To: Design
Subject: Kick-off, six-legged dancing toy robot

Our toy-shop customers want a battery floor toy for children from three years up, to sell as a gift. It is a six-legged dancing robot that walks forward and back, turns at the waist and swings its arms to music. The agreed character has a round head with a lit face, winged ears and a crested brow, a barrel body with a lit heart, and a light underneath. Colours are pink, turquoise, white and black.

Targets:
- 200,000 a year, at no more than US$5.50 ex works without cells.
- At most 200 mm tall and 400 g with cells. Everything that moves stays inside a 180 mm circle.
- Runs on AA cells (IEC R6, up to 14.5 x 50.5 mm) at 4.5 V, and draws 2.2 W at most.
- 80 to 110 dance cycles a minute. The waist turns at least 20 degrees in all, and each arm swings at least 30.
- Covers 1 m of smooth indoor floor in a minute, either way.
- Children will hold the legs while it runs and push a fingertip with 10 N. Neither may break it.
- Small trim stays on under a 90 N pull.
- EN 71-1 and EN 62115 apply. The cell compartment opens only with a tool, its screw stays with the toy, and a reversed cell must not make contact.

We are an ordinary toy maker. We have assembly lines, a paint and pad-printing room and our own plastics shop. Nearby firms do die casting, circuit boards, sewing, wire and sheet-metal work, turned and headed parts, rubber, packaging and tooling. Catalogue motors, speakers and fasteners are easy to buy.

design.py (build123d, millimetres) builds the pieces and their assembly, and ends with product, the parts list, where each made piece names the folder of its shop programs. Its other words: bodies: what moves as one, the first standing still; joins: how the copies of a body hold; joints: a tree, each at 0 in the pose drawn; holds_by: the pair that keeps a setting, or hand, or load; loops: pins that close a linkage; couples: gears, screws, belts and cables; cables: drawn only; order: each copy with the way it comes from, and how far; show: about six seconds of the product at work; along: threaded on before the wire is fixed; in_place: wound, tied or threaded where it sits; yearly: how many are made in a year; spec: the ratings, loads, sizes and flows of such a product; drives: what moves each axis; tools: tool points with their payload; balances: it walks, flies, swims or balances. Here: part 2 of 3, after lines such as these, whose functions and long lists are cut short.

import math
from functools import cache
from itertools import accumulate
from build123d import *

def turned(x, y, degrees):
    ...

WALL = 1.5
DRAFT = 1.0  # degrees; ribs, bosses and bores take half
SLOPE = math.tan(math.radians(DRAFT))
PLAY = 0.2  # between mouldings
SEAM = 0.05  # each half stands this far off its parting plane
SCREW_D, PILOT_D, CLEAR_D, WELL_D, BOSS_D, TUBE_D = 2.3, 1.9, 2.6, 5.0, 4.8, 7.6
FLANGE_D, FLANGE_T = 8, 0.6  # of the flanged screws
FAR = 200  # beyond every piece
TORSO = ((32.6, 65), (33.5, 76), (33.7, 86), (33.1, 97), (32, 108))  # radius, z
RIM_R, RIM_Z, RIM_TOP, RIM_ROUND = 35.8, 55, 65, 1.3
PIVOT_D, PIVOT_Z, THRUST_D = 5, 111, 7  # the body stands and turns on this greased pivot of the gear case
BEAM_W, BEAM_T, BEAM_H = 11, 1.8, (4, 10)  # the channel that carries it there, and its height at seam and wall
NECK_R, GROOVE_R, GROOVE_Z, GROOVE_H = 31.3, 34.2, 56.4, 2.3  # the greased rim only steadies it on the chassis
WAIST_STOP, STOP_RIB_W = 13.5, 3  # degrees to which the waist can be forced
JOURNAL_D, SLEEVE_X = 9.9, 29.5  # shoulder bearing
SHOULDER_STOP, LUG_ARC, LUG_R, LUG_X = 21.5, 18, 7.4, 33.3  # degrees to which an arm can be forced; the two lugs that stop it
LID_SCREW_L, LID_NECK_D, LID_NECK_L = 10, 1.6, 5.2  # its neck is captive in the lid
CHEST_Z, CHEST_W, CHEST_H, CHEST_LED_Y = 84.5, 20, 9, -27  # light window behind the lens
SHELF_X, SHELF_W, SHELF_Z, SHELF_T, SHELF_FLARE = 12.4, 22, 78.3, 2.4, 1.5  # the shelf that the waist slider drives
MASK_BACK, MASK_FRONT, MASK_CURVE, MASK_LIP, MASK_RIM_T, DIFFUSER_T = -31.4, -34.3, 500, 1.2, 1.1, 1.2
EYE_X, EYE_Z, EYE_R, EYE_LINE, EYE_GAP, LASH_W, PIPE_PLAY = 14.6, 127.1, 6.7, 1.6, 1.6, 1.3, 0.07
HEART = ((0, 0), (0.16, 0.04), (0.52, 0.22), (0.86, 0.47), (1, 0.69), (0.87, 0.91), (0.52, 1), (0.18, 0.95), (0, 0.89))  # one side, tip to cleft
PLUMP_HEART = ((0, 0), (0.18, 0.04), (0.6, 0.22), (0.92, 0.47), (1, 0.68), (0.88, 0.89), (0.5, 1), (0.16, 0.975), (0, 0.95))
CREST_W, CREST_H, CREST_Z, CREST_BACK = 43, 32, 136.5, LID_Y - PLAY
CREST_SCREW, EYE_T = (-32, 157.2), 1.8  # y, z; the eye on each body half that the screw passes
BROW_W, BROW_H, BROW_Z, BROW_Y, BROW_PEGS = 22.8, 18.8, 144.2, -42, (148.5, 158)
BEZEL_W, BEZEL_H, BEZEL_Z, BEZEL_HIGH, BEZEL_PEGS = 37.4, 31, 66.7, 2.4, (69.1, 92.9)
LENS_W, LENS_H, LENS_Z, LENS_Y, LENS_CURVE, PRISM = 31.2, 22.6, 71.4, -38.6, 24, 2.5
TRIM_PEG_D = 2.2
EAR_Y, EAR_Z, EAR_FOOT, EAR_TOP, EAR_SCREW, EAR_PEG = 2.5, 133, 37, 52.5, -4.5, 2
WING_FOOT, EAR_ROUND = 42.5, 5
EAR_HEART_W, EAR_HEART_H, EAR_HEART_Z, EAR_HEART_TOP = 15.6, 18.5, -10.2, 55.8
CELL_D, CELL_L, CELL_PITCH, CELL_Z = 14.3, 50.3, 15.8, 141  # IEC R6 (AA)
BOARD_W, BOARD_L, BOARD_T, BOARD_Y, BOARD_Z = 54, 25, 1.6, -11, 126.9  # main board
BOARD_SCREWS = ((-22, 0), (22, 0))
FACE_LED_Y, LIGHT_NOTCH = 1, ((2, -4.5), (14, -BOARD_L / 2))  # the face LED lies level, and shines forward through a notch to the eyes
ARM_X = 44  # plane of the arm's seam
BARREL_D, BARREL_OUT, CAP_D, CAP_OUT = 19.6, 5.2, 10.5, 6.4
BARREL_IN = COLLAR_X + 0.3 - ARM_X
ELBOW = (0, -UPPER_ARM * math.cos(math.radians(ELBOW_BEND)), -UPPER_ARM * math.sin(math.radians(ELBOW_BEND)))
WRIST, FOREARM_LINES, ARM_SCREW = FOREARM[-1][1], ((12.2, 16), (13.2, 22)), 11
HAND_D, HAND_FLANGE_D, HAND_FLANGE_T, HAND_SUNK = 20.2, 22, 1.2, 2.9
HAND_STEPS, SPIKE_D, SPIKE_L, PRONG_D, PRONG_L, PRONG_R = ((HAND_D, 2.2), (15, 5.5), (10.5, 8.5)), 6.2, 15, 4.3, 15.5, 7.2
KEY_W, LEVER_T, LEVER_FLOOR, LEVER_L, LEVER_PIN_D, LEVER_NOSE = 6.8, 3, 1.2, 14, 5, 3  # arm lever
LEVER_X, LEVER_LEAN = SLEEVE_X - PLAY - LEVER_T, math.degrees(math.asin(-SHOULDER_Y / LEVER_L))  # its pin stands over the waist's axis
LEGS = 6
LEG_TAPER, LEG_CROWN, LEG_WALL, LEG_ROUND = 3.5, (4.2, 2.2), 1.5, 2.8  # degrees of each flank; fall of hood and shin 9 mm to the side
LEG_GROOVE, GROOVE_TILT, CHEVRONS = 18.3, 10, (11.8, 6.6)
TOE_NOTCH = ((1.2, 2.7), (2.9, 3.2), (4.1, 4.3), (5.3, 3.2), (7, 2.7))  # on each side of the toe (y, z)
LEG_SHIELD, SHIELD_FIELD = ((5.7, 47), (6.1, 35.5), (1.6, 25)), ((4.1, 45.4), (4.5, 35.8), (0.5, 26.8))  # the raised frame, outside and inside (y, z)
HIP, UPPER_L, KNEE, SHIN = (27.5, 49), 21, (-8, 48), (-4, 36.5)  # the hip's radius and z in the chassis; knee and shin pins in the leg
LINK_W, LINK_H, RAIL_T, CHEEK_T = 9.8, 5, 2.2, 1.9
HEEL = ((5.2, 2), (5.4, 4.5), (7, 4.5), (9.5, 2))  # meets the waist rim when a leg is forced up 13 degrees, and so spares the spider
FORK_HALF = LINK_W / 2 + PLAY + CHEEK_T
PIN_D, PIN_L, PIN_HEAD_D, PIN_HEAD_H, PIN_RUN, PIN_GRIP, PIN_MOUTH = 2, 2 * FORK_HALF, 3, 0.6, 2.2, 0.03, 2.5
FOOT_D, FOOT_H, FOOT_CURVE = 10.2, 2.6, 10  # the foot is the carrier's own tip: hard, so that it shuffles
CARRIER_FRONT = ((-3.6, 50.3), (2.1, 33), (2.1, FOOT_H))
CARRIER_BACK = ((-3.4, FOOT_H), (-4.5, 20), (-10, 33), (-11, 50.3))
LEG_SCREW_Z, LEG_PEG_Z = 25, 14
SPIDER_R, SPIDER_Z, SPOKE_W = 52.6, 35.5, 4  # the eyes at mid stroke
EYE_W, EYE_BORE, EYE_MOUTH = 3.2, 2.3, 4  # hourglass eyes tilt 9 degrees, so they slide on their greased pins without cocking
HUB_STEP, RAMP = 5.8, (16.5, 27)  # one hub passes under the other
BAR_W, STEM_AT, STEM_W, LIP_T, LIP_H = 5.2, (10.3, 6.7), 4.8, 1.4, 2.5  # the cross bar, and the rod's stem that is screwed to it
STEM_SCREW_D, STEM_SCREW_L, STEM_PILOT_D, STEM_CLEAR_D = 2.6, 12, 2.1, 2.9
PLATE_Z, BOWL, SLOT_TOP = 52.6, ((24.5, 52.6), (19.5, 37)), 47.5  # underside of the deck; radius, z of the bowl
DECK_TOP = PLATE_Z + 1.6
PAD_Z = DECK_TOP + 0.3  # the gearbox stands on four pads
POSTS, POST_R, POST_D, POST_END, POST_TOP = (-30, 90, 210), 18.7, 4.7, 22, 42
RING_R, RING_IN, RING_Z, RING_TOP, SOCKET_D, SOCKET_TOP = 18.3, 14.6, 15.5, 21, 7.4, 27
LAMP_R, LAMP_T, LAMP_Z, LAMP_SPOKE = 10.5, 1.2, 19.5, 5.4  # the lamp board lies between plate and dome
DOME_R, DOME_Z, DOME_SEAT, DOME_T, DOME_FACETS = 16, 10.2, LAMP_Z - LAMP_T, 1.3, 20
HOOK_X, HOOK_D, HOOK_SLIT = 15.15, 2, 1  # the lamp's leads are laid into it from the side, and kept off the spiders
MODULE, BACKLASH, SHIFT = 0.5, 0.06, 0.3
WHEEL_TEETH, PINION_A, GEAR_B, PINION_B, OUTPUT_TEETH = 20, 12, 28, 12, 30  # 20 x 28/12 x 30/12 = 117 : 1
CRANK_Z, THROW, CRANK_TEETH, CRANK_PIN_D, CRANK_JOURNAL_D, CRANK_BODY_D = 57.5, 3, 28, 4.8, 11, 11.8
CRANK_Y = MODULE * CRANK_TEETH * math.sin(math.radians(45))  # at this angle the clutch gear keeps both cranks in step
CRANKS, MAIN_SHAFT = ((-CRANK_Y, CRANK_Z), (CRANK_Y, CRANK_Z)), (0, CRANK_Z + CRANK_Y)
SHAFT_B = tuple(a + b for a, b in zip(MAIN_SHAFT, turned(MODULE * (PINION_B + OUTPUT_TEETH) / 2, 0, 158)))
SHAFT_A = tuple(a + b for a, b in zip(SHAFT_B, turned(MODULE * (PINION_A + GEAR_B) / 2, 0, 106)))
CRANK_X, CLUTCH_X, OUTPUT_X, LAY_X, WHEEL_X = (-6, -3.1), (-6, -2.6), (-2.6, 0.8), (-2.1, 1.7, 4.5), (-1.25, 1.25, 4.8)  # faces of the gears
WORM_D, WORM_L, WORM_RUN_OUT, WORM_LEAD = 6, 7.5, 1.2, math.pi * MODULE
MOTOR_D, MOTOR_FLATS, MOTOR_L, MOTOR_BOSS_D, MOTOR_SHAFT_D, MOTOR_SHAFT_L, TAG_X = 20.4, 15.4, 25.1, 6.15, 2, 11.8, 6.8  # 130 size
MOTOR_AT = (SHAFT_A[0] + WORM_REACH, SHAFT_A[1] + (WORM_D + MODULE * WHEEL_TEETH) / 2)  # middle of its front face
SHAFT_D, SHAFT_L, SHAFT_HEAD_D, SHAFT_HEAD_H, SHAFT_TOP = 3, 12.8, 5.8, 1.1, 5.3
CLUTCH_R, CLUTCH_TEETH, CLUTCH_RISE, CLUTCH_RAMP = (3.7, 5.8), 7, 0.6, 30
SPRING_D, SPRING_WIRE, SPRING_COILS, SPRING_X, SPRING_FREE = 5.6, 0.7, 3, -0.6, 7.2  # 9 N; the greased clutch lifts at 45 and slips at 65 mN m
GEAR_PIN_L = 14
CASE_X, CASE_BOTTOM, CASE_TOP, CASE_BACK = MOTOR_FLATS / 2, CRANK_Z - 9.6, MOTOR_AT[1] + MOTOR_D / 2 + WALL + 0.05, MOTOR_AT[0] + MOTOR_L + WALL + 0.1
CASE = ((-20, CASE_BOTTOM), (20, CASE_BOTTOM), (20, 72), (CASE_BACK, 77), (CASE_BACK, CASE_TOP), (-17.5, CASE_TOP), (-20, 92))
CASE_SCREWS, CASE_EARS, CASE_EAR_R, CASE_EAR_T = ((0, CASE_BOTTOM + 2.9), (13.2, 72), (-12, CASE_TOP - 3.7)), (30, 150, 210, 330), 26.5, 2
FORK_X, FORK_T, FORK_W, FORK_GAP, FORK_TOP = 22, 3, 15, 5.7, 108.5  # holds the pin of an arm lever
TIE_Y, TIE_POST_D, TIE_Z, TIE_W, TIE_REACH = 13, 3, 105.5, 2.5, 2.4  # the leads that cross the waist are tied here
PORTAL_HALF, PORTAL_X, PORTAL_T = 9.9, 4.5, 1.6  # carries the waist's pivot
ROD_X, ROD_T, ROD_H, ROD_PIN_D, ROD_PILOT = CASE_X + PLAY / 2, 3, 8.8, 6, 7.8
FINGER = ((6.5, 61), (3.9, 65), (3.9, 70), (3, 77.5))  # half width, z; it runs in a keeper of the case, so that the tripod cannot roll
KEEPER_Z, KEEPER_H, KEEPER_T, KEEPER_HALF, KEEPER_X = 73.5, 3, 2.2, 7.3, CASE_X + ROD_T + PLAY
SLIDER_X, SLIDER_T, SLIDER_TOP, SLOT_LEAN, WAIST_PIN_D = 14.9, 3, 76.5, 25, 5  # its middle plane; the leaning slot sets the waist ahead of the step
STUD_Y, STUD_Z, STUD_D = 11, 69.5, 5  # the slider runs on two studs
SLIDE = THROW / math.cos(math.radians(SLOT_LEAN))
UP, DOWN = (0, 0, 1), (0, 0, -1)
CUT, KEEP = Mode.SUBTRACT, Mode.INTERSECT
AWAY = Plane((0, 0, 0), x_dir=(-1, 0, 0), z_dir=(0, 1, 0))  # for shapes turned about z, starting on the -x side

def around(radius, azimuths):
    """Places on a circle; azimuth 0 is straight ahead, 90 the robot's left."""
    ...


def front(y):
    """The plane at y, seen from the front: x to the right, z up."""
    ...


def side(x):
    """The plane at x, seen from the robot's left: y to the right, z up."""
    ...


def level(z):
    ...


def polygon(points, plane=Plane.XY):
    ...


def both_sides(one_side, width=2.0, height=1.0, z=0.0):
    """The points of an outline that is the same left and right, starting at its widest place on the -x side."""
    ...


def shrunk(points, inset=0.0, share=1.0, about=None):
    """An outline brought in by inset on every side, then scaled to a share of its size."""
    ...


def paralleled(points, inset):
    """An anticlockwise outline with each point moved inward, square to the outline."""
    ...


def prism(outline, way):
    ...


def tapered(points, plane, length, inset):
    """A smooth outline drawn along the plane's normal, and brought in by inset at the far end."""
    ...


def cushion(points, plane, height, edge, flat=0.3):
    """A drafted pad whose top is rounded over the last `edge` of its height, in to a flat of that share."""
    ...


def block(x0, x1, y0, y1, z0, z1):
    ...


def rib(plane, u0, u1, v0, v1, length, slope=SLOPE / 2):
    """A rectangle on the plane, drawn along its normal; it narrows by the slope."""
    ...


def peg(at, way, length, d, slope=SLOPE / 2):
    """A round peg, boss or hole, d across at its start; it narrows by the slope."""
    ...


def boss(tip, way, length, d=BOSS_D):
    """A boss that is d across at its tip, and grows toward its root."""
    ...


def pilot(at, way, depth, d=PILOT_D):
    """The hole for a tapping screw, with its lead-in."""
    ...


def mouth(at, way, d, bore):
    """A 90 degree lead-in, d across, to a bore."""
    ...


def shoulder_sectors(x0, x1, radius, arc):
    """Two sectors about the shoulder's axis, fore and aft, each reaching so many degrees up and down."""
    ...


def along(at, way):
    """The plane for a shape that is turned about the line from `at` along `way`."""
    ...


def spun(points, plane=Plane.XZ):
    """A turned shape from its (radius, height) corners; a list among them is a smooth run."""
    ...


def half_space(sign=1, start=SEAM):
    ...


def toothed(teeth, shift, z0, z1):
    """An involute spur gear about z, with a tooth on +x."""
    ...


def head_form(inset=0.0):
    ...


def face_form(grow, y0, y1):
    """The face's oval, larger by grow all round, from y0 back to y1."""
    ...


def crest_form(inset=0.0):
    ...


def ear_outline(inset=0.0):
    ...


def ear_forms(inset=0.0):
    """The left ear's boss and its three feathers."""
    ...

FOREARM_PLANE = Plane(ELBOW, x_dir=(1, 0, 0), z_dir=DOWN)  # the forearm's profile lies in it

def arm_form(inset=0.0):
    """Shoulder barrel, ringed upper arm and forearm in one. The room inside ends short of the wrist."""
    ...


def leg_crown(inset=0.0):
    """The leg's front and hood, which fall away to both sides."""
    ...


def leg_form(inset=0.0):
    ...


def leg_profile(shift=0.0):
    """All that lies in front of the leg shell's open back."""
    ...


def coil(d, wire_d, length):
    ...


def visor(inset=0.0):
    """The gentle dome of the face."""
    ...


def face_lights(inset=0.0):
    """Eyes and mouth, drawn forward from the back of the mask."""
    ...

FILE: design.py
def make_face_lens():
    """A diffuser, whose light pipes end in the surface of the mask."""
    with BuildPart() as lens:
        add(face_lights(PIPE_PLAY))
        add(visor(), mode=KEEP)
        add(face_form(MASK_LIP, MASK_BACK, MASK_BACK + DIFFUSER_T))
    return lens.part


@cache
def crest_shell():
    with BuildPart() as shell:
        add(crest_form())
        add(block(SEAM, FAR, -FAR, CREST_BACK, -FAR, FAR), mode=KEEP)
        add([crest_form(WALL), head_form(-0.15)], mode=CUT)
        add([peg((0, BROW_Y, z), (0, 1, 0), 5.6, TRIM_PEG_D + 0.1, 0) for z in BROW_PEGS], mode=CUT)
    return shell.part


def make_crest_left():
    tip = (-EYE_T, *CREST_SCREW)
    with BuildPart() as half:
        add(crest_shell())
        add(boss(tip, (1, 0, 0), 25) & crest_form(WALL / 2))
        add(pilot(tip, (1, 0, 0), 19), mode=CUT)
    return half.part


def make_crest_right():
    with BuildPart() as half:
        add(crest_shell())
        add(boss((EYE_T, *CREST_SCREW), (1, 0, 0), 25, TUBE_D - 0.4) & crest_form(WALL / 2))
        add([boss((EYE_T + WALL, *CREST_SCREW), (1, 0, 0), 25, WELL_D), peg((0, *CREST_SCREW), (1, 0, 0), 5, CLEAR_D, 0)], mode=CUT)
        mirror(about=Plane.YZ, mode=Mode.REPLACE)
    return half.part


def brow_form(inset=0.0):
    return cushion(shrunk(both_sides(PLUMP_HEART, BROW_W, BROW_H, BROW_Z), inset), front(BROW_Y + 6), 6 - inset, 2.2)


def make_brow_heart():
    with BuildPart() as heart:
        add(brow_form())
        add(crest_form(-0.02), mode=CUT)
        add([peg((0, BROW_Y + 1.8, z), (0, 1, 0), 3.6, TRIM_PEG_D, 0) for z in BROW_PEGS])
    return heart.part


@cache
def chest_form(rise=0.0):
    """The torso's barrel, so much larger."""
    return spun([(0, RIM_TOP), [(r + rise, z) for r, z in TORSO], (0, TORSO[-1][1])], AWAY)


def lens_outline(grow=0.0):
    return paralleled(both_sides(HEART, LENS_W, LENS_H, LENS_Z), -grow)


def lens_tabs(grow=0.0):
    """The tabs of the lens, which the bezel holds down."""
    return [block(s * (LENS_W / 2 - 1.5), s * (LENS_W / 2 + 1.2 + grow), -FAR, -20, CHEST_Z - grow, CHEST_Z + 5 + grow) & chest_form(1 + grow / 2) for s in (1, -1)]


def bezel_form():
    with BuildPart() as form:
        add(tapered(both_sides(HEART, BEZEL_W, BEZEL_H, BEZEL_Z), front(-26), 12, 0.3))
        add(chest_form(BEZEL_HIGH), mode=KEEP)
        add(tapered(lens_outline(0.05), front(-26), 12, -0.2), mode=CUT)
        fillet(min(form.faces().filter_by(GeomType.REVOLUTION), key=lambda f: f.center().Y).outer_wire().edges(), 1)
    return form.part


def make_chest_bezel():
    with BuildPart() as bezel:
        add(bezel_form())
        add([chest_form(0.02), *lens_tabs(PLAY)], mode=CUT)
        add([peg((0, -TORSO[0][0] - 1.7, z), (0, 1, 0), 3.4, TRIM_PEG_D, 0) for z in BEZEL_PEGS])
    return bezel.part


def lens_ball(inset=0.0):
    return Solid.make_sphere(LENS_CURVE - inset, Plane((0, LENS_Y + LENS_CURVE, CHEST_Z), x_dir=(0, 1, 0), z_dir=UP))


def lens_room():
    return tapered(shrunk(lens_outline(), 1.6), front(-26), 14, 0.3) & lens_ball(WALL + 0.2)


def make_chest_lens():
    centre = Vector(0, LENS_Y + LENS_CURVE, CHEST_Z)
    with BuildPart() as lens:
        add(tapered(lens_outline(), front(-26), 14, 0.25) & lens_ball())
        for way, rows, deep in (((1, 0, 0), range(-5, 6), 0.45), (UP, range(-4, 4), 0.35)):  # the grid of prisms
            vee = lambda a: [turned(LENS_CURVE + r, u, a) for r, u in ((0.1, -0.7), (-deep, 0), (0.1, 0.7))]
            plane = Plane(centre, x_dir=(0, 1, 0), z_dir=Vector(0, 1, 0).cross(Vector(way)))
            add([spun(vee(math.degrees(math.asin(k * PRISM / LENS_CURVE))), plane) for k in rows], mode=CUT)
        add(lens_tabs())
        add([chest_form(0.02), lens_room()], mode=CUT)
    return lens.part


@cache
def ear_shell():
    (hub, feathers), (hub_room, feather_rooms) = ear_forms(), ear_forms(WALL - 0.2)
    screw = (EAR_FOOT, EAR_Y, EAR_Z + EAR_SCREW)
    with BuildPart() as ear:
        for feather in feathers:
            add(feather)
        for room in feather_rooms:
            add(room - tapered(ear_outline(-0.1), side(WING_FOOT - 2), 12, -0.2), mode=CUT)
        add(hub)
        add(hub_room, mode=CUT)
        add(boss(screw, (1, 0, 0), EAR_TOP - EAR_FOOT - 0.5))
        add([pilot(screw, (1, 0, 0), EAR_TOP - EAR_FOOT - 1), peg((EAR_TOP + 1, EAR_Y, EAR_Z + EAR_PEG), (-1, 0, 0), 4, TRIM_PEG_D + 0.1, 0)], mode=CUT)
    return ear.part


def make_ear_left():
    return ear_shell()


def make_ear_right():
    with BuildPart() as ear:
        add(ear_shell())
        mirror(about=Plane.YZ, mode=Mode.REPLACE)
    return ear.part


def ear_heart_form(inset=0.0):
    return cushion(shrunk(both_sides(PLUMP_HEART, EAR_HEART_W, EAR_HEART_H, EAR_HEART_Z), inset), side(-inset / 2), EAR_HEART_TOP - EAR_TOP - inset / 2, 2.4 - inset / 2)


def make_ear_heart():
    with BuildPart() as heart:
        add(ear_heart_form())
        add(ear_heart_form(WALL), mode=CUT)
        add(peg((2.3, 0, EAR_PEG), (-1, 0, 0), 4.3, TRIM_PEG_D, 0))
    return heart.part


# ================================================================ arms
def forearm_spot(x, reach):
    return x, ELBOW[1] - reach, ELBOW[2]


def wrist_seat():
    """The bore that takes the hand and its flange."""
    groove, bore, root = HAND_FLANGE_D / 2 + 0.15, HAND_D / 2 + 0.15, WRIST - HAND_SUNK
    lean = 0.1  # of the groove's faces, for draft
    return spun([(0, root - 2), (bore - 0.6, root - 2), (bore - 0.6, root - 0.1 - lean), (groove, root - 0.1), (groove, root + HAND_FLANGE_T + 0.1),
                 (bore, root + HAND_FLANGE_T + 0.1 + lean), (bore, WRIST + 1), (0, WRIST + 1)], FOREARM_PLANE)


@cache
def arm_shell():
    with BuildPart() as shell:
        add(arm_form())
        add([spun([(r + 0.3, at - 0.5), (r - 0.35, at), (r + 0.3, at + 0.5)], FOREARM_PLANE) for r, at in FOREARM_LINES], mode=CUT)
        add([arm_form(WALL), wrist_seat()], mode=CUT)
    return shell.part


@cache
def arm_outer():
    with BuildPart() as half:
        add(arm_shell())
        add(half_space(), mode=KEEP)
        add(boss(forearm_spot(0, ARM_SCREW), (1, 0, 0), 12) & arm_form(WALL / 2))
        add(pilot(forearm_spot(0, ARM_SCREW), (1, 0, 0), 8.6), mode=CUT)
        add(peg((BARREL_OUT - 1, 0, 0), (-1, 0, 0), BARREL_OUT + 3, JOURNAL_D - 3))  # spigot
        add(peg((-4.5, 0, 0), (1, 0, 0), BARREL_OUT + 3.5, JOURNAL_D - 5.4), mode=CUT)
        add(block(HAND_D / 2 + 0.1, HAND_FLANGE_D / 2 + 0.5, ELBOW[1] - WRIST + HAND_SUNK + 0.2, ELBOW[1] - WRIST + HAND_SUNK - HAND_FLANGE_T - 0.2, ELBOW[2] - 0.7, ELBOW[2] + 0.7))  # keys the hand
    return half.part


@cache
def arm_inner():
    end, seat = LEVER_X - 0.1 - ARM_X, SLEEVE_X - PLAY - ARM_X
    with BuildPart() as half:
        add(arm_shell())
        add(half_space(-1), mode=KEEP)
        add(peg((seat, 0, 0), (1, 0, 0), BARREL_IN - seat + 0.5, JOURNAL_D, -SLOPE / 2))
        add(peg((BARREL_IN + 0.5, 0, 0), (1, 0, 0), -BARREL_IN - 1, JOURNAL_D))
        add(shoulder_sectors(LUG_X - ARM_X, BARREL_IN + 0.5, LUG_R, LUG_ARC))  # stops
        add(Rot(-LEVER_LEAN, 0, 0) * rib(side(seat), -KEY_W / 2, KEY_W / 2, -KEY_W / 2, KEY_W / 2, end - seat))
        add([peg((0, 0, 0), (-1, 0, 0), -seat - 2, JOURNAL_D - 2.8), pilot((end, 0, 0), (1, 0, 0), 6)], mode=CUT)
        add(boss(forearm_spot(0, ARM_SCREW), (-1, 0, 0), 12, TUBE_D - 0.4) & arm_form(WALL / 2))
        add([boss(forearm_spot(-WALL, ARM_SCREW), (-1, 0, 0), 14, WELL_D), peg(forearm_spot(1, ARM_SCREW), (-1, 0, 0), 4, CLEAR_D, 0)], mode=CUT)
    return half.part


def mirrored(part):
    with BuildPart() as other:
        add(part)
        mirror(about=Plane.YZ, mode=Mode.REPLACE)
    return other.part


def make_arm_outer_left():
    return arm_outer()


def make_arm_inner_left():
    return arm_inner()


def make_arm_outer_right():
    return mirrored(arm_outer())


def make_arm_inner_right():
    return mirrored(arm_inner())


def bullet(d, z0, z1):
    """The side of a spike, up to its blunt point."""
    return [(d / 2, z0), [(d / 2 - 0.15, z1 - d), (d * 0.38, z1 - d * 0.45), (d * 0.2, z1 - d * 0.1), (0.3, z1)], (0, z1)]


def hand_room():
    return spun([(0, -HAND_SUNK - 1), *((d / 2 - WALL - less, z) for (d, top), low in zip(HAND_STEPS, (-HAND_SUNK - 1, *(t - WALL for _, t in HAND_STEPS))) for less, z in ((0, low), (0.15, top - WALL))),
                 (SPIKE_D / 2 - WALL, HAND_STEPS[-1][1] - WALL), (1, SPIKE_L - 3), (0, SPIKE_L - 3)])


def make_hand():
    shoulder = HAND_FLANGE_T - HAND_SUNK
    steps = [p for (d, top), low in zip(HAND_STEPS, (shoulder, *(t for _, t in HAND_STEPS))) for p in ((d / 2, low), (d / 2 - 0.12, top - 0.6), (d / 2 - 0.7, top))]
    with BuildPart() as hand:
        add(spun([(0, -HAND_SUNK), (HAND_FLANGE_D / 2, -HAND_SUNK), (HAND_FLANGE_D / 2, shoulder), *steps, *bullet(SPIKE_D, HAND_STEPS[-1][1], SPIKE_L)]))
        with PolarLocations(PRONG_R, 3):
            add(spun([(0, 1), *bullet(PRONG_D, 1, PRONG_L)]))
        add(hand_room(), mode=CUT)
        with PolarLocations(HAND_D / 2 - 0.1, 2):  # notches for the key
            add(block(0, 2, -0.85, 0.85, -HAND_SUNK - 1, shoulder), mode=CUT)
    return hand.part


def make_arm_lever():
    with BuildPart() as lever:
        with BuildSketch(side(0)):
            Circle(7)
            Polygon((-6.7, 2), (6.7, 2), (3.4, LEVER_L + 0.8), (-3.4, LEVER_L + 0.8), align=None)
            with Locations((0, LEVER_L)):
                Circle(3.5)
        extrude(amount=LEVER_T)
        add(peg((0, 0, 0), (-1, 0, 0), LEVER_FLOOR + 0.1, 11.6, 0))
        reach, r = LEVER_X - FORK_X + 2, LEVER_PIN_D / 2  # the pin's nose finds the fork as the body is closed
        add(spun([(0, 0), (r + reach * SLOPE / 2, 0), (r, reach), (0.7, reach + LEVER_NOSE), (0, reach + LEVER_NOSE)], along((0, 0, LEVER_L), (-1, 0, 0))))
        half = KEY_W / 2 + 0.05
        add([block(-0.1, LEVER_T, -half, half, -half, half), peg((0, 0, 0), (-1, 0, 0), 2, CLEAR_D, 0)], mode=CUT)
    return lever.part


# ================================================================ legs
def groove_band(half, *limits):
    return block(*limits, -half, half).rotate(Axis.Y, -GROOVE_TILT).translate((0, 0, LEG_GROOVE))


def leg_marks():
    """The groove across the leg and the chevrons under it."""
    vee = lambda z: [(0, z - 1.6), (4.8, z + 2.2), (4.8, z + 4.2), (0, z + 0.4), (-4.8, z + 4.2), (-4.8, z + 2.2)]
    return [groove_band(1, -30, 30, -30, 30) - leg_form(0.65), *(prism(polygon(vee(z), side(2)), (10, 0, 0)) - leg_crown(0.35) for z in CHEVRONS)]


def shield_form(corners, radius):
    with BuildSketch(side(1)) as shield:
        Polygon(*corners[::-1], *((-y, z) for y, z in corners), align=None)
        fillet(shield.vertices(), radius)
    return extrude(shield.sketch, 11, dir=(1, 0, 0), mode=Mode.PRIVATE)


def make_leg_shell():
    frame, web = shield_form(LEG_SHIELD, 1.1) - shield_form(SHIELD_FIELD, 0.3), CARRIER_FRONT[-1][0]
    with BuildPart() as shell:
        add(leg_form())
        add(frame & leg_crown(-0.8))
        add(leg_marks(), mode=CUT)
        add(leg_profile(), mode=KEEP)
        add(leg_form(LEG_WALL), mode=CUT)
        with BuildSketch(side(1.5)):
            with BuildLine():
                ThreePointArc(*TOE_NOTCH[:3])
                ThreePointArc(*TOE_NOTCH[2:])
                Line(TOE_NOTCH[-1], TOE_NOTCH[0])
            make_face()
            mirror(about=Plane.YZ)
        extrude(amount=8, mode=CUT)
        add([boss((web, 0, LEG_SCREW_Z), (1, 0, 0), 6.2), boss((web - WALL, 0, LEG_PEG_Z), (1, 0, 0), 7.5, 2.4)])
        add(pilot((web, 0, LEG_SCREW_Z), (1, 0, 0), 6.05), mode=CUT)
    return shell.part


def carrier_flanks(inset=0.0):
    """The carrier seen from the front: full width at the pins, narrower toward the foot."""
    (_, top), (_, bottom), sections = CARRIER_FRONT[0], CARRIER_FRONT[-1], []
    for x in (-12, 4):
        less = inset + (x + 8) * SLOPE / 2
        half = [(3.5 - less, bottom + inset / 2), (FORK_HALF - less, 29), (FORK_HALF - less, top + 2)]
        sections.append(polygon([*half, *((-y, z) for y, z in half[::-1])], side(x)))
    return Solid.make_loft(sections, ruled=True)


def carrier_room():
    return carrier_flanks(CHEEK_T) & prism(polygon([*((x - WALL, z) for x, z in CARRIER_FRONT), (-20, FOOT_H), (-20, 54), (CARRIER_FRONT[0][0] - WALL, 54)], front(10)), (0, -20, 0))


def pin_holes(pins):
    """Each pin is pressed through both cheeks."""
    return [peg((x, -FORK_HALF - 1, z), (0, 1, 0), 2 * FORK_HALF + 2, PIN_D, 0) for x, z in pins]

def make_leg_carrier():
    """A channel that ends in the foot."""
    web, sole = CARRIER_FRONT[-1][0], [(x, FOOT_CURVE - math.sqrt(FOOT_CURVE ** 2 - x * x)) for x in (0, 2, 3.8)]
    with BuildPart() as carrier:
        with BuildSketch(front(0)) as profile:
            Polygon(*CARRIER_BACK[::-1], *CARRIER_FRONT[::-1], align=None)
            fillet(profile.vertices().group_by(Axis.Y)[-1], 1.5)
        extrude(amount=FORK_HALF + 1, both=True)
        add(carrier_flanks(), mode=KEEP)
        add([carrier_room(), *pin_holes((KNEE, SHIN))], mode=CUT)
        add([peg((web + 1, 0, z), (-1, 0, 0), 4, d, 0) for z, d in ((LEG_SCREW_Z, CLEAR_D), (LEG_PEG_Z, 2.6))], mode=CUT)
        with BuildSketch(Plane.XZ):
            with BuildLine():
                arc = ThreePointArc(*sole)
                TangentArc(sole[-1], (FOOT_D / 2, FOOT_H), tangent=arc % 1)
                Polyline((FOOT_D / 2, FOOT_H), (0, FOOT_H), sole[0])
            make_face()
        revolve(axis=Axis.Z)
    return carrier.part


def make_upper_link():
    """A flat link along x, with an eye at each end and two windows between them."""
    with BuildPart() as link:
        with BuildSketch():
            with Locations((UPPER_L / 2, 0)):
                Rectangle(UPPER_L + LINK_H + 1, LINK_W)
                window = (UPPER_L - LINK_H - RAIL_T) / 2
                with GridLocations(window + RAIL_T, 0, 2, 1):
                    RectangleRounded(window, LINK_W - 2 * RAIL_T, 0.6, mode=CUT)
        extrude(amount=LINK_H / 2, both=True, taper=DRAFT)
        with BuildSketch(front(0)):
            with Locations((UPPER_L / 2, 0)):
                SlotCenterToCenter(UPPER_L, LINK_H)
            with Locations((0, 0), (UPPER_L, 0)):
                Circle(PIN_RUN / 2, mode=CUT)
        extrude(amount=LINK_W, both=True, mode=KEEP)
        for s in (1, -1):
            with BuildSketch(front(s * (LINK_W - RAIL_T) / 2)):
                Polygon(*HEEL[::-1], align=None)
            extrude(amount=RAIL_T / 2 - 0.1, both=True)
    return link.part


SPOKES = [Rot(0, 0, 120 * k - 90) for k in range(3)]


def spoke(start, step):
    """A lower link along x, from the hub's level out to its eye at z = 0."""
    h = LINK_H / 2
    section = lambda x, z, w: polygon([(-w, z), (h * SLOPE - w, z - h), (w - h * SLOPE, z - h), (w, z), (w - h * SLOPE, z + h), (h * SLOPE - w, z + h)], side(x))
    rows = ((start, step, SPOKE_W), (RAMP[0], step, SPOKE_W), (RAMP[1], 0, SPOKE_W), (SPIDER_R - 10, 0, SPOKE_W), (SPIDER_R - 4, 0, EYE_W), (SPIDER_R + h + 1, 0, EYE_W))
    bar = Solid.make_loft([section(x, z, w / 2) for x, z, w in rows], ruled=True)
    return bar - (block(SPIDER_R, FAR, -FAR, FAR, -FAR, FAR) - peg((SPIDER_R, -SPOKE_W, 0), (0, 1, 0), 2 * SPOKE_W, LINK_H, 0))


def spider_moulding(step):
    """Three lower links on a hub that lies a step over or under their eyes."""
    x, y = STEM_AT
    fork = y / math.sin(math.radians(30))
    with BuildPart() as spider:
        with BuildSketch(level(step)):
            with Locations((0, y)):
                SlotCenterToCenter(2 * math.sqrt(fork ** 2 - y ** 2), BAR_W)
        extrude(amount=LINK_H / 2, both=True, taper=DRAFT)
        with BuildSketch(level(step)):
            Polygon((-7.2, y), (-7.2, -3), (0, -RAMP[0]), (7.2, -3), (7.2, y), align=None)
        extrude(amount=LINK_H / 4, both=True)
        add([way * spoke(start, step) for way, start in zip(SPOKES, (-y, fork, fork))])
        add(peg((x, y, step - LINK_H), UP, 2 * LINK_H, STEM_CLEAR_D, 0), mode=CUT)
    return spider.part


def spider(step):
    with BuildPart() as drilled:
        add(spider_moulding(step))
        add([way * peg((SPIDER_R, -SPOKE_W, 0), (0, 1, 0), 2 * SPOKE_W, EYE_BORE, 0) for way in SPOKES], mode=CUT)
        add([way * mouth((SPIDER_R, s * EYE_W / 2, 0), (0, -s, 0), EYE_MOUTH, EYE_BORE) for way in SPOKES for s in (1, -1)], mode=CUT)
    return drilled.part


def make_lower_spider():
    return spider(-HUB_STEP)


def make_upper_spider():
    return spider(HUB_STEP)


def stem_foot(step):
    """Where a rod's stem stands on its spider."""
    return (*STEM_AT, SPIDER_Z + step + LINK_H / 2)


def rod(step):
    """A coupling rod at mid stroke, drawn on the left. Two cranks keep it from pitching, and its finger from rolling; a lip clocks the spider."""
    x, y, foot = stem_foot(step)
    edge, back, neck = y - BAR_W / 2 - 0.05, y + BAR_W / 2 + 0.3, CRANK_Z - ROD_H / 2 - 0.4
    stem = [(edge - LIP_T, foot - LIP_H), (edge, foot - LIP_H), (edge, foot), (back, foot), (back, neck), (edge - LIP_T, neck)]
    with BuildPart() as made:
        with BuildSketch(side(ROD_X)):
            with Locations((0, CRANK_Z)):
                SlotCenterToCenter(2 * CRANK_Y, ROD_H)
            Polygon((edge - LIP_T, neck - 3), (back, neck - 3), (back + 3, neck + 1.5), (edge - LIP_T - 6, neck + 1.5), align=None)
            Polygon(*FINGER, *((-y, z) for y, z in FINGER[::-1]), align=None)
            with Locations(*CRANKS):
                Circle((CRANK_PIN_D + PLAY) / 2, mode=CUT)
        extrude(amount=ROD_T)
        add([mouth((ROD_X, *at), (1, 0, 0), CRANK_PIN_D + PLAY + 0.6, CRANK_PIN_D + PLAY) for at in CRANKS], mode=CUT)
        with BuildSketch(side(ROD_X)):
            Polygon(*stem, align=None)
        extrude(amount=STEM_W, taper=DRAFT / 2)
        if neck - foot > 12:  # a long stem is a channel
            middle = (edge - LIP_T + back) / 2
            add(rib(side(ROD_X + STEM_W), middle - 1.2, middle + 1.2, foot + ROD_PILOT + 1.2, neck - 3.5, 2 - STEM_W), mode=CUT)
        add(pilot((x, y, foot), UP, ROD_PILOT, STEM_PILOT_D), mode=CUT)
    return made.part


def make_lower_rod():
    with BuildPart() as made:
        add(rod(-HUB_STEP))
        with BuildSketch(side(ROD_X)):  # with the cranks down, a driver passes to the case's lowest screw
            with Locations(CASE_SCREWS[0]):
                SlotCenterToCenter(2 * THROW, WELL_D, rotation=90)
        extrude(amount=ROD_T, mode=CUT)
    return made.part


def make_upper_rod():
    reach = SLIDER_X + SLIDER_T / 2 - ROD_X - ROD_T
    with BuildPart() as made:
        add(rod(HUB_STEP))
        add(boss((ROD_X + ROD_T + reach, 0, CRANK_Z), (-1, 0, 0), reach, ROD_PIN_D))  # drives the waist slider
        chamfer(made.faces().sort_by(Axis.X)[-1].edges(), 0.3)
        add(peg((ROD_X, 0, CRANK_Z), (1, 0, 0), ROD_T + reach - WALL, 2.4), mode=CUT)
    return made.part


def make_waist_slider():
    with BuildPart() as slider:
        with BuildSketch(side(0)) as plate:
            half = [(8.2, CRANK_Z - 8.5), (STUD_Y + SLIDE + 4.6, STUD_Z - 4), (STUD_Y + SLIDE + 4.6, SLIDER_TOP)]
            Polygon(*half, *((-y, z) for y, z in half[::-1]), align=None)
            fillet(plate.vertices(), 3)
            with Locations((-STUD_Y, STUD_Z), (STUD_Y, STUD_Z)):
                SlotCenterToCenter(2 * SLIDE + 0.4, STUD_D + PLAY, mode=CUT)
            with Locations((0, CRANK_Z)):
                SlotCenterToCenter(2 * SLIDE + 0.8, ROD_PIN_D + PLAY + 0.05, rotation=90 + SLOT_LEAN, mode=CUT)
        extrude(amount=SLIDER_T / 2, both=True)
        root = KEEPER_Z + KEEPER_H / 2 + 0.3
        add(peg((0, 0, root), UP, SHELF_Z + SHELF_T / 2 + 1.2 - root, WAIST_PIN_D, 0))
        chamfer(slider.faces().sort_by(Axis.Z)[-1].edges(), 0.5)
    return slider.part


def pin_profile(d, length, head_d, head_h):
    """A headed pin, with a lead-in at its tip."""
    r, head, edge = d / 2, head_d / 2, d / 10
    return [(0, -length), (r - 0.3, -length), (r, 0.5 - length), (r, 0), (head, 0), (head, head_h - edge), (head - edge, head_h), (0, head_h)]


PIN_PROFILE, SHAFT_PROFILE = pin_profile(PIN_D + PIN_GRIP, PIN_L, PIN_HEAD_D, PIN_HEAD_H), pin_profile(SHAFT_D, SHAFT_L, SHAFT_HEAD_D, SHAFT_HEAD_H)


def make_pivot_pin():
    with BuildPart() as pin:
        with BuildSketch(Plane.XZ):
            Polygon(*PIN_PROFILE, align=None)
        revolve(axis=Axis.Z)
    return pin.part


# ================================================================ chassis and lamp
def bowl_r(z):
    (r1, z1), (r0, z0) = BOWL
    return r0 + (r1 - r0) * (z - z0) / (z1 - z0)


CHASSIS_R, FLANGE_Z = NECK_R - 0.3, GROOVE_Z + (GROOVE_H - WALL) / 2  # the flange lies free in the body's groove


def chassis_room(grow=0.0):
    """The inside of the chassis: the bowl is open at both ends."""
    top, (r, bottom) = FLANGE_Z + WALL + 1, BOWL[1]
    return spun([(0, bottom - 1), (r - WALL + grow, bottom - 1), (r - WALL + grow, bottom), (bowl_r(DECK_TOP) - WALL - 0.2 + grow, DECK_TOP - grow),
                 (CHASSIS_R - WALL + grow, DECK_TOP - grow), (CHASSIS_R - WALL + 0.1 + grow, top), (0, top)])


def spoke_slot():
    """A lower link swings through it, along x."""
    return rib(level(SLOT_TOP), 14, 26, -LINK_W / 2 - PLAY, LINK_W / 2 + PLAY, BOWL[1][1] - SLOT_TOP - 1, -SLOPE / 2)


def chassis_moulding():
    (hip_r, hip_z), bottom, gap = HIP, BOWL[1][1], LINK_W / 2 + PLAY
    with BuildSketch(front(0)) as profile:  # a cheek of the hip
        Polygon((POST_R + 1, hip_z - 3.2), (hip_r + 2.4, hip_z - 2.9), (hip_r + 2.55, PLATE_Z + 0.5), (POST_R + 1, PLATE_Z + 0.5), align=None)
        fillet(profile.vertices().sort_by(Axis.X)[-2], 2)
    outline = extrude(profile.sketch, FORK_HALF + 1, both=True, mode=Mode.PRIVATE)
    cheeks = [outline & rib(level(PLATE_Z + 1), 0, 40, *sorted((s * (gap - 0.04), s * (FORK_HALF + 0.04))), -10) for s in (1, -1)]
    funnel = prism(polygon([(s * (gap + out), hip_z - down) for s, out, down in ((-1, 1, 3.5), (1, 1, 3.5), (1, -0.2, 2), (-1, -0.2, 2))], side(hip_r - 4)), (8, 0, 0))
    cheeks = [cheek - funnel for cheek in cheeks]  # leads the link in
    posts, stop = around(POST_R, POSTS), WAIST_STOP + math.degrees(STOP_RIB_W / 2 / NECK_R)
    with BuildPart() as chassis:
        add(spun([(0, bottom), BOWL[1], BOWL[0], (CHASSIS_R - 0.1, PLATE_Z), (CHASSIS_R, FLANGE_Z), (GROOVE_R - 0.4, FLANGE_Z), (GROOVE_R - 0.4, FLANGE_Z + WALL), (0, FLANGE_Z + WALL)]))
        with BuildSketch(level(FLANGE_Z)):  # the ends of these two gaps stop the waist
            with PolarLocations(0, 2):
                Polygon((0, 0), turned(2 * GROOVE_R, 0, -stop), turned(2 * GROOVE_R, 0, stop), align=None)
            Circle(CHASSIS_R, mode=CUT)
        extrude(amount=WALL, mode=CUT)
        with PolarLocations(0, LEGS, start_angle=-90):
            add(cheeks)
            add(spoke_slot(), mode=CUT)
        add([boss((x, y, POST_END), UP, POST_TOP + 1 - POST_END, POST_D) for x, y in posts])
        add([boss((x, y, PLATE_Z - 5), UP, 6) for x, y in around(CASE_EAR_R, CASE_EARS)])
        add(chassis_room() & block(-FAR, FAR, -FAR, FAR, bottom, FAR), mode=CUT)
        add([peg((x, y, bottom), UP, POST_TOP - bottom, POST_D + SLOPE * (bottom - POST_END)) for x, y in posts])
        add([peg((HOOK_X, 0, bottom), UP, 3, HOOK_D + 2, 0), *(peg((x, y, PAD_Z), DOWN, 1, BOSS_D, 0) for x, y in around(CASE_EAR_R, CASE_EARS))])
        add([peg((HOOK_X, 0, bottom), UP, 3, HOOK_D, 0), block(HOOK_X - HOOK_SLIT / 2, HOOK_X + HOOK_SLIT / 2, -HOOK_D - 1, 0, bottom, bottom + 3)], mode=CUT)
        add([pilot((x, y, POST_END), UP, POST_TOP - POST_END - WALL) for x, y in posts], mode=CUT)
        add([pilot((x, y, PAD_Z), DOWN, 5.7) for x, y in around(CASE_EAR_R, CASE_EARS)], mode=CUT)
    return chassis.part


def make_chassis():
    with BuildPart() as chassis:
        add(chassis_moulding())
        with PolarLocations(0, LEGS, start_angle=-90):
            add([*pin_holes([HIP]), mouth((HIP[0], FORK_HALF, HIP[1]), (0, -1, 0), PIN_MOUTH, PIN_D)], mode=CUT)
    return chassis.part


def lamp_outline(radius, ear_d):
    """A disc with an ear at each post."""
    with BuildSketch() as outline:
        Circle(radius)
        with PolarLocations(POST_R - 2, len(POSTS), start_angle=POSTS[0] - 90):
            SlotCenterToCenter(4, ear_d)
    return outline.sketch


def make_lower_plate():
    posts = around(POST_R, POSTS)
    with BuildPart() as plate:
        with BuildSketch(level(RING_Z)):
            add(lamp_outline(RING_R, SOCKET_D + 1.4))
        extrude(amount=RING_TOP - RING_Z, taper=DRAFT)
        with BuildSketch(level(RING_Z)):
            add(lamp_outline(DOME_R + 0.8, WELL_D + 1))
        extrude(amount=LAMP_Z - RING_Z, taper=DRAFT, mode=CUT)
        with BuildSketch(level(RING_Z)):
            Circle(RING_IN)
        extrude(amount=RING_TOP, mode=CUT)
        add([peg((x, y, RING_TOP), UP, SOCKET_TOP - RING_TOP, SOCKET_D) for x, y in posts])
        add([boss((x, y, POST_END), UP, 6, POST_D + PLAY) for x, y in posts], mode=CUT)
        add([peg((x, y, RING_Z), UP, 8, CLEAR_D, 0) for x, y in posts], mode=CUT)
    return plate.part


def dome_form(inset=0.0):
    """A cap of diamond facets: each ring of corners stands half a facet further round than the last."""
    rows = ((DOME_R, DOME_SEAT + inset), (DOME_R - 0.3, RING_Z - 0.3), (13.6, 13.3), (11.2, 12.3), (8.6, 11.2), (5.6, 10.7), (2.6, DOME_Z))
    rings = [[Vector(*turned(r - inset * r / DOME_R, 0, 360 * (k + 0.3 + j / 2) / DOME_FACETS), z + inset * (0.5 if r > 15 else 0.9)) for k in range(DOME_FACETS)]
             for j, (r, z) in enumerate(rows)]
    facets = [facet for a, b in zip(rings, rings[1:]) for k in range(DOME_FACETS) for facet in ((a[k - 1], a[k], b[k - 1]), (b[k - 1], a[k], b[k]))]
    return Solid(Shell([Face(Wire.make_polygon(corners)) for corners in (rings[0], rings[-1], *facets)])).fix()


def make_light_dome():
    with BuildPart() as dome:
        add(dome_form())
        with BuildSketch(level(DOME_SEAT)):
            add(lamp_outline(DOME_R + 0.4, WELL_D + 0.4))
            with Locations(*around(POST_R, POSTS)):
                Circle(CLEAR_D / 2, mode=CUT)
        extrude(amount=-DOME_T)
        add(dome_form(DOME_T), mode=CUT)
    return dome.part


LAMP_HOLES = [(-x, y) for x, y in around(POST_R, POSTS)]  # its parts face down


def make_lamp_board():
    with BuildPart() as board:
        with BuildSketch() as outline:
            Circle(LAMP_R)
            for hole in LAMP_HOLES:
                SlotCenterPoint((hole[0] / 2, hole[1] / 2), hole, LAMP_SPOKE)
            fillet([v for v in outline.vertices() if math.hypot(v.X, v.Y) < LAMP_R + 0.1 and min(math.dist((v.X, v.Y), hole) for hole in LAMP_HOLES) < LAMP_R], 1.5)
            with Locations(*LAMP_HOLES):
                Circle(CLEAR_D / 2, mode=CUT)
        extrude(amount=LAMP_T)
    return board.part


def make_main_board():
    with BuildPart() as board:
        with BuildSketch() as outline:
            Rectangle(BOARD_W, BOARD_L)
            Polygon(*LIGHT_NOTCH[::-1], *((-x, y) for x, y in LIGHT_NOTCH), align=None, mode=CUT)
            fillet(outline.vertices(), 1.5)
            with Locations(*BOARD_SCREWS):
                Circle(CLEAR_D / 2, mode=CUT)
        extrude(amount=BOARD_T)
    return board.part


# ================================================================ gearbox
GEARS = Location(side(0))  # each gear is drawn about its own z, which lies along x
MOTOR_PLACE = GEARS * Location(Plane((*MOTOR_AT, 0), x_dir=(0, -1, 0), z_dir=(-1, 0, 0)))
CASE_IN = CASE_X - WALL


def motor_can(grow=0.0):
    """The motor's can about z, front face on z = 0."""
    with BuildPart() as can:
        with BuildSketch():
            Circle(MOTOR_D / 2 + grow)
            Rectangle(FAR, MOTOR_FLATS + 2 * grow, mode=KEEP)
        extrude(amount=-MOTOR_L)
    return can.part


def case_form(inset=0.0):
    """The left half of the gear case, without its features."""
    with BuildSketch(side(0)) as outline:
        Polygon(*CASE, align=None)
        fillet(outline.vertices().group_by(Axis.Y)[0], CRANK_Z - CASE_BOTTOM)
        fillet([v for v in outline.vertices() if v.Y > CRANK_Z + 1], 2.2)
        if inset:
            offset(amount=-inset)
    return extrude(outline.sketch, CASE_X - inset, taper=DRAFT / 2, mode=Mode.PRIVATE)


def motor_notch():
    """The notch in the case's back wall, for the motor's boss and tags."""
    return rib(side(-1), CASE_BACK - WALL - 0.6, CASE_BACK + 1, MOTOR_AT[1] - TAG_X - 1.5, MOTOR_AT[1] + TAG_X + 1.5, MOTOR_BOSS_D / 2 + 1.3)


def fork_shelf(inset=0.0):
    """The shelf that carries a fork. Its top rises outward, so that the core draws over it."""
    ends = ((0, FORK_W / 2 + 1.6, CASE_TOP - 2.2, CASE_TOP + 0.3), (FORK_X + FORK_T / 2, FORK_W / 2 + 0.8, CASE_TOP - 2, CASE_TOP + 0.55))
    return Solid.make_loft([polygon([(inset - w, low), (w - inset, low), (w - inset, top), (inset - w, top)], side(x)) for x, w, low, top in ends], ruled=True)


def portal_opening():
    """The core draws through the portal to the fork."""
    return rib(side(0), PORTAL_T - PORTAL_HALF, PORTAL_HALF - PORTAL_T, CASE_TOP - 0.5, FORK_TOP + 0.5, PORTAL_X)


def keeper_window():
    """The core draws through the wall to the keeper's inner face."""
    return rib(side(0), -KEEPER_HALF - 0.05, KEEPER_HALF + 0.05, KEEPER_Z - KEEPER_H / 2 - 0.15, KEEPER_Z + KEEPER_H / 2 + 0.15, KEEPER_X)


@cache
def case_shell():
    """What both halves of the gear case have, drawn on the left."""
    (face, axis), inward = MOTOR_AT, (-1, 0, 0)
    with BuildPart() as shell:
        roof, r = FORK_TOP + 0.5 + PORTAL_T, PIVOT_D / 2
        add(rib(side(0), -PORTAL_HALF, PORTAL_HALF, CASE_TOP - 1, roof, PORTAL_X) - portal_opening())
        add(spun([(0, roof - 0.5), (THRUST_D / 2, roof - 0.5), (THRUST_D / 2, PIVOT_Z - 0.05), (r, PIVOT_Z), (r, PIVOT_Z + BEAM_T + 0.3), (r - 0.5, PIVOT_Z + BEAM_T + 0.8), (0, PIVOT_Z + BEAM_T + 0.9)], AWAY))
        add(rib(side(CASE_IN), -KEEPER_HALF - KEEPER_T, KEEPER_HALF + KEEPER_T, KEEPER_Z - KEEPER_H / 2, KEEPER_Z + KEEPER_H / 2, KEEPER_X + KEEPER_T - CASE_IN))
        add([case_form(), fork_shelf(), peg((0, TIE_Y, CASE_TOP - 1), UP, TIE_Z + TIE_W + 2.2 - CASE_TOP, TIE_POST_D, 0)])
        with BuildSketch(side(FORK_X)) as fork:  # crowned, because the lever's pin swivels in it
            Polygon((-FORK_W / 2, CASE_TOP - 1), (FORK_W / 2, CASE_TOP - 1), (FORK_W / 2, CASE_TOP + 1), (4.9, FORK_TOP), (-4.9, FORK_TOP), (-FORK_W / 2, CASE_TOP + 1), align=None)
            with Locations((0, FORK_TOP)):
                SlotCenterToCenter(7.8, FORK_GAP, rotation=90, mode=CUT)
        extrude(amount=FORK_T / 2, both=True, taper=13)
        for x, y in around(CASE_EAR_R, CASE_EARS[:2]):  # ears that are screwed to the deck
            s, edge = math.copysign(1, y), CRANK_Y + THROW + ROD_H / 2 + 0.6
            ear = rib(side(0), *sorted((s * edge, s * (CHASSIS_R - WALL - 0.3))), PAD_Z - 0.1, PAD_Z + CASE_EAR_T + 0.1, x + 3.3)
            add(ear & peg((0, 0, DECK_TOP), UP, 5, 2 * (CHASSIS_R - WALL - 0.35), 0))
            add([peg((x, y, DECK_TOP - 1), UP, 5, CLEAR_D, 0), block(x, x + 5, y - CLEAR_D / 2, y + CLEAR_D / 2, DECK_TOP - 1, DECK_TOP + 4)], mode=CUT)
        add([case_form(WALL), motor_notch(), keeper_window()], mode=CUT)
        add(block(0, CASE_X + 1, face - 0.05, face + MOTOR_L + 0.1, axis - 8.3, axis + 8.3), mode=CUT)  # the motor's flats lie in windows, which cool it
        for y in (face + 11.5, face + MOTOR_L - 5):  # saddles of the motor, with straps over its flats
            saddle = rib(side(CASE_X - WALL / 2), y - 0.8, y + 0.8, axis - MOTOR_D / 2 - 1.6, CASE_TOP - 0.7, WALL / 2 - CASE_X)
            add((saddle + block(CASE_X - WALL / 2, CASE_X + 1.4, y - 0.8, y + 0.8, axis - 9.6, axis + 9.6)) - MOTOR_PLACE * motor_can(0.05))
        add(rib(side(CASE_IN), face - 1.45, face - 0.05, axis - 7, CASE_TOP - 0.7, -CASE_IN) - peg((0, face, axis), (0, -1, 0), 2, MOTOR_BOSS_D + 0.15, 0))
        add([peg((CASE_X, *at), (1, 0, 0), 0.8, 4.4, 0) for at in (SHAFT_A, SHAFT_B)])
        add([peg((CASE_X + 1, *at), inward, 3, CRANK_JOURNAL_D + PLAY, 0) for at in CRANKS], mode=CUT)
        add(half_space(), mode=KEEP)
    return shell.part


def gear_seats(faces):
    """Bosses that reach from the wall to the worm wheel and the lay gear, and the holes for their pins."""
    shafts = list(zip((SHAFT_A, SHAFT_B), faces))
    return ([boss((x + 0.15, *at), (1, 0, 0), CASE_IN - x, 4.4) for at, x in shafts], [peg((0, *at), (1, 0, 0), GEAR_PIN_L / 2 + 0.15, PIN_D + 0.05, 0) for at, _ in shafts])


def make_gear_case_left():
    seats, holes = gear_seats((WHEEL_X[2], LAY_X[2]))
    with BuildPart() as half:
        add([case_shell(), *seats, peg((CASE_IN, *MAIN_SHAFT), (-1, 0, 0), CASE_IN - SHAFT_TOP + 0.3, SHAFT_HEAD_D + 2.6, 0)])
        add([*holes, peg((0, *MAIN_SHAFT), (1, 0, 0), SHAFT_TOP + SHAFT_HEAD_H + PLAY, SHAFT_HEAD_D + PLAY, 0)], mode=CUT)
        for at in CASE_SCREWS:
            add(boss((SEAM, *at), (1, 0, 0), CASE_IN + 0.5, TUBE_D - 0.6) & case_form(WALL / 2))
            add([boss((WALL, *at), (1, 0, 0), CASE_X, WELL_D - PLAY), peg((0, *at), (1, 0, 0), 2, CLEAR_D, 0)], mode=CUT)
        add(rib(side(KEEPER_X + KEEPER_T), -2.8, 2.8, KEEPER_Z - 1, KEEPER_Z + 1, HOOK_X + 2.5 - KEEPER_X - KEEPER_T))  # guides the lamp's leads
        add(block(HOOK_X - 0.6, FAR, -HOOK_D / 2, HOOK_D / 2, KEEPER_Z - 2, KEEPER_Z + 2), mode=CUT)
    return half.part


STUD_END = SLIDER_X + SLIDER_T / 2 + 0.12


def make_gear_case_right():
    seats, holes = gear_seats((-WHEEL_X[0], -LAY_X[0]))
    with BuildPart() as half:
        add([case_shell(), *seats, *(boss((SEAM, *at), (1, 0, 0), CASE_IN + 0.5) for at in CASE_SCREWS)])
        for y in (-STUD_Y, STUD_Y):
            add([peg((CASE_X, y, STUD_Z), (1, 0, 0), SLIDER_X - SLIDER_T / 2 - 0.12 - CASE_X, STUD_D + 2), peg((STUD_END, y, STUD_Z), (-1, 0, 0), SLIDER_T + 1, STUD_D, 0)])
            add(pilot((STUD_END, y, STUD_Z), (-1, 0, 0), 7.6), mode=CUT)
        add([*holes, *(pilot((SEAM, *at), (1, 0, 0), CASE_IN + 0.2) for at in CASE_SCREWS), peg((0, *MAIN_SHAFT), (1, 0, 0), CASE_X + 1, SHAFT_D + 0.15, 0)], mode=CUT)
        mirror(about=Plane.YZ, mode=Mode.REPLACE)
    return half.part


def make_worm():
    tip, root, flank = WORM_D / 2 + MODULE, WORM_D / 2 - 1.25 * MODULE, math.tan(math.radians(20))
    half = lambda r: WORM_LEAD / 4 + BACKLASH / 2 + (r - WORM_D / 2) * flank
    section = Face(polygon([(root, -half(root)), (tip + 0.1, -half(tip + 0.1)), (tip + 0.1, half(tip + 0.1)), (root, half(root))], Plane.XZ))
    groove = Solid.sweep(section, Wire([Edge.make_helix(WORM_LEAD, WORM_LEAD, WORM_D / 2)]), is_frenet=True)
    with BuildPart() as worm:
        add(spun([(0, 0), (root - 0.1, 0), (tip, WORM_RUN_OUT), (tip, WORM_L - WORM_RUN_OUT), (root - 0.1, WORM_L), (0, WORM_L)]).rotate(Axis.Z, 45))
        for k in range(-1, 6):
            add(groove.translate((0, 0, k * WORM_LEAD)), mode=CUT)
        Cylinder(MOTOR_SHAFT_D / 2 - 0.02, 3 * WORM_L, mode=CUT)
    return worm.part


def make_worm_wheel():
    with BuildPart() as gear:
        add([toothed(WHEEL_TEETH, 0, *WHEEL_X[:2]), toothed(PINION_A, SHIFT, *WHEEL_X[1:])])
        add(peg((0, 0, -CASE_X), UP, 2 * CASE_X, PIN_D + 0.15, 0), mode=CUT)
    return gear.part


def make_lay_gear():
    with BuildPart() as gear:
        add([toothed(PINION_B, SHIFT, *LAY_X[:2]), toothed(GEAR_B, -SHIFT, *LAY_X[1:])])
        add(peg((0, 0, -CASE_X), UP, 2 * CASE_X, PIN_D + 0.15, 0), mode=CUT)
    return gear.part


def clutch_tooth(grow=0.0):
    rise, face = CLUTCH_RISE + grow, OUTPUT_X[0]
    w = (rise + 0.1) / math.tan(math.radians(CLUTCH_RAMP))
    return prism(polygon([(-w, face - 0.1), (w, face - 0.1), (0, face + rise)], side(CLUTCH_R[0] - 5 * grow)), (CLUTCH_R[1] - CLUTCH_R[0] + 10 * grow, 0, 0))


def make_output_gear():
    with BuildPart() as gear:
        add(toothed(OUTPUT_TEETH, -SHIFT, *OUTPUT_X))
        add([peg((0, 0, -CASE_X), UP, 2 * CASE_X, SHAFT_D + 0.15, 0), peg((0, 0, SPRING_X), UP, 2, SPRING_D + 0.5, 0)], mode=CUT)
        with PolarLocations(0, CLUTCH_TEETH):
            add(clutch_tooth(0.02), mode=CUT)
    return gear.part


def make_clutch_gear():
    with BuildPart() as gear:
        add(toothed(CRANK_TEETH, -SHIFT, *CLUTCH_X))
        add(peg((0, 0, -CASE_X), UP, 2 * CASE_X, SHAFT_D - 0.04, 0), mode=CUT)
        with PolarLocations(0, CLUTCH_TEETH):
            add(clutch_tooth())
    return gear.part


CRANK_END = ROD_X + ROD_T + PLAY


def make_crank_gear():
    """It runs in both walls of the case. Its two pins stand opposite each other."""
    with BuildSketch(level(-CASE_X)) as crescent:  # cores it out
        Circle(CRANK_JOURNAL_D / 2 - 1.4)
        with Locations((-THROW, 0)):
            Circle(CRANK_PIN_D / 2 + 0.4, mode=CUT)
        fillet([v for v in crescent.vertices() if abs(v.Y) > 1], 0.6)
    pocket = extrude(crescent.sketch, CASE_X - 0.8, taper=DRAFT / 2, mode=Mode.PRIVATE)
    with BuildPart() as gear:
        add([toothed(CRANK_TEETH, SHIFT, *CRANK_X), peg((0, 0, CRANK_X[1]), UP, CASE_IN - 0.15 - CRANK_X[1], CRANK_BODY_D)])
        for end in (Rot(0, 0, 0), Rot(0, 180, 0)):
            add([end * peg((0, 0, 1 - CASE_IN), DOWN, WALL + 1, CRANK_JOURNAL_D), end * peg((-THROW, 0, -CASE_X), DOWN, CRANK_END - CASE_X, CRANK_PIN_D)])
            add([end * pilot((-THROW, 0, -CRANK_END), UP, CRANK_END - 1), end * pocket], mode=CUT)
    return gear.part


def make_clutch_spring():
    return coil(SPRING_D, SPRING_WIRE, SHAFT_TOP - SPRING_X)


def make_main_shaft():
    with BuildPart() as shaft:
        with BuildSketch(Plane.XZ):
            Polygon(*SHAFT_PROFILE, align=None)
        revolve(axis=Axis.Z)
    return shaft.part


# ================================================================ bought parts
def tapping_screw(length, flange=0.0, d=SCREW_D, neck=0.0):
    r, head = d / 2, d - 0.1
    shank = [(r, -neck), (LID_NECK_D / 2, -neck), (LID_NECK_D / 2, 0)] if neck else [(r, 0)]
    under = [(FLANGE_D / 2, 0), (FLANGE_D / 2, flange), (head, flange)] if flange else [(head, 0)]
    with BuildPart() as screw:
        add(spun([(0, -length), (0.25, -length), (r, 0.8 * d - length), *shank, *under, (head, 1.1), (head - 0.75, 1.9), (0, 1.9)]))
        with BuildSketch(level(1.9)):
            Rectangle(2.4, 0.6)
            Rectangle(0.6, 2.4)
        extrude(amount=-1, mode=CUT)
    return screw.part


def make_short_screw():
    return tapping_screw(7)


def make_long_screw():
    return tapping_screw(10)


def make_flanged_screw():
    return tapping_screw(6, FLANGE_T)


def make_spider_screw():
    return tapping_screw(STEM_SCREW_L, d=STEM_SCREW_D)


def make_lid_screw():
    return tapping_screw(LID_SCREW_L, neck=LID_NECK_L)


def make_gear_pin():
    with BuildPart() as pin:
        Cylinder(PIN_D / 2, GEAR_PIN_L, align=(Align.CENTER, Align.CENTER, Align.MIN))
        chamfer(pin.edges().filter_by(GeomType.CIRCLE), 0.2)
    return pin.part


def make_motor():
    with BuildPart() as motor:
        add([motor_can(), peg((0, 0, 0), UP, 1.6, MOTOR_BOSS_D, 0), peg((0, 0, -MOTOR_L), DOWN, 2.1, MOTOR_BOSS_D, 0)])
        add([block(s * TAG_X - 0.15, s * TAG_X + 0.15, -1, 1, -MOTOR_L - 3.4, -MOTOR_L) for s in (1, -1)])
        add(peg((0, 0, 2), DOWN, MOTOR_L + 2, MOTOR_SHAFT_D + 0.06, 0), mode=CUT)
    return motor.part


def make_motor_shaft():
    with BuildPart() as shaft:
        add(peg((0, 0, MOTOR_SHAFT_L), DOWN, MOTOR_SHAFT_L + MOTOR_L - 0.05, MOTOR_SHAFT_D, 0))
    return shaft.part


def make_motor_capacitor():
    with BuildPart() as capacitor:
        Cylinder(2, 1.6)
        Cylinder(0.25, 2 * TAG_X - 0.3, rotation=(0, 90, 0))
    return capacitor.part


def make_cable_tie():
    with BuildPart() as tie:
        with BuildSketch():
            with Locations((-TIE_REACH / 2, 0)):
                SlotCenterToCenter(TIE_REACH, TIE_POST_D + 1.9)
                SlotCenterToCenter(TIE_REACH, TIE_POST_D - 0.1, mode=CUT)
            with Locations((TIE_POST_D / 2 + 2, 0)):
                Rectangle(3.4, 4.2)
        extrude(amount=TIE_W)
    return tie.part


def make_cell():
    r = CELL_D / 2
    with BuildPart() as cell:
        add(spun([(0, 0), (r - 0.4, 0), (r, 0.5), (r, CELL_L - 1.7), (r - 0.4, CELL_L - 1.2), (2.55, CELL_L - 1.2), (2.55, CELL_L), (0, CELL_L)]))
    return cell.part


def make_led():
    with BuildPart() as led:
        add([spun([(0, 0), (1.9, 0), (1.9, 1), (1.5, 1), [(1.5, 3.66), (1.06, 4.72), (0.15, 5.16)], (0, 5.16)]), block(-1.5, 1.5, -0.25, 0.25, -4, 0)])
    return led.part
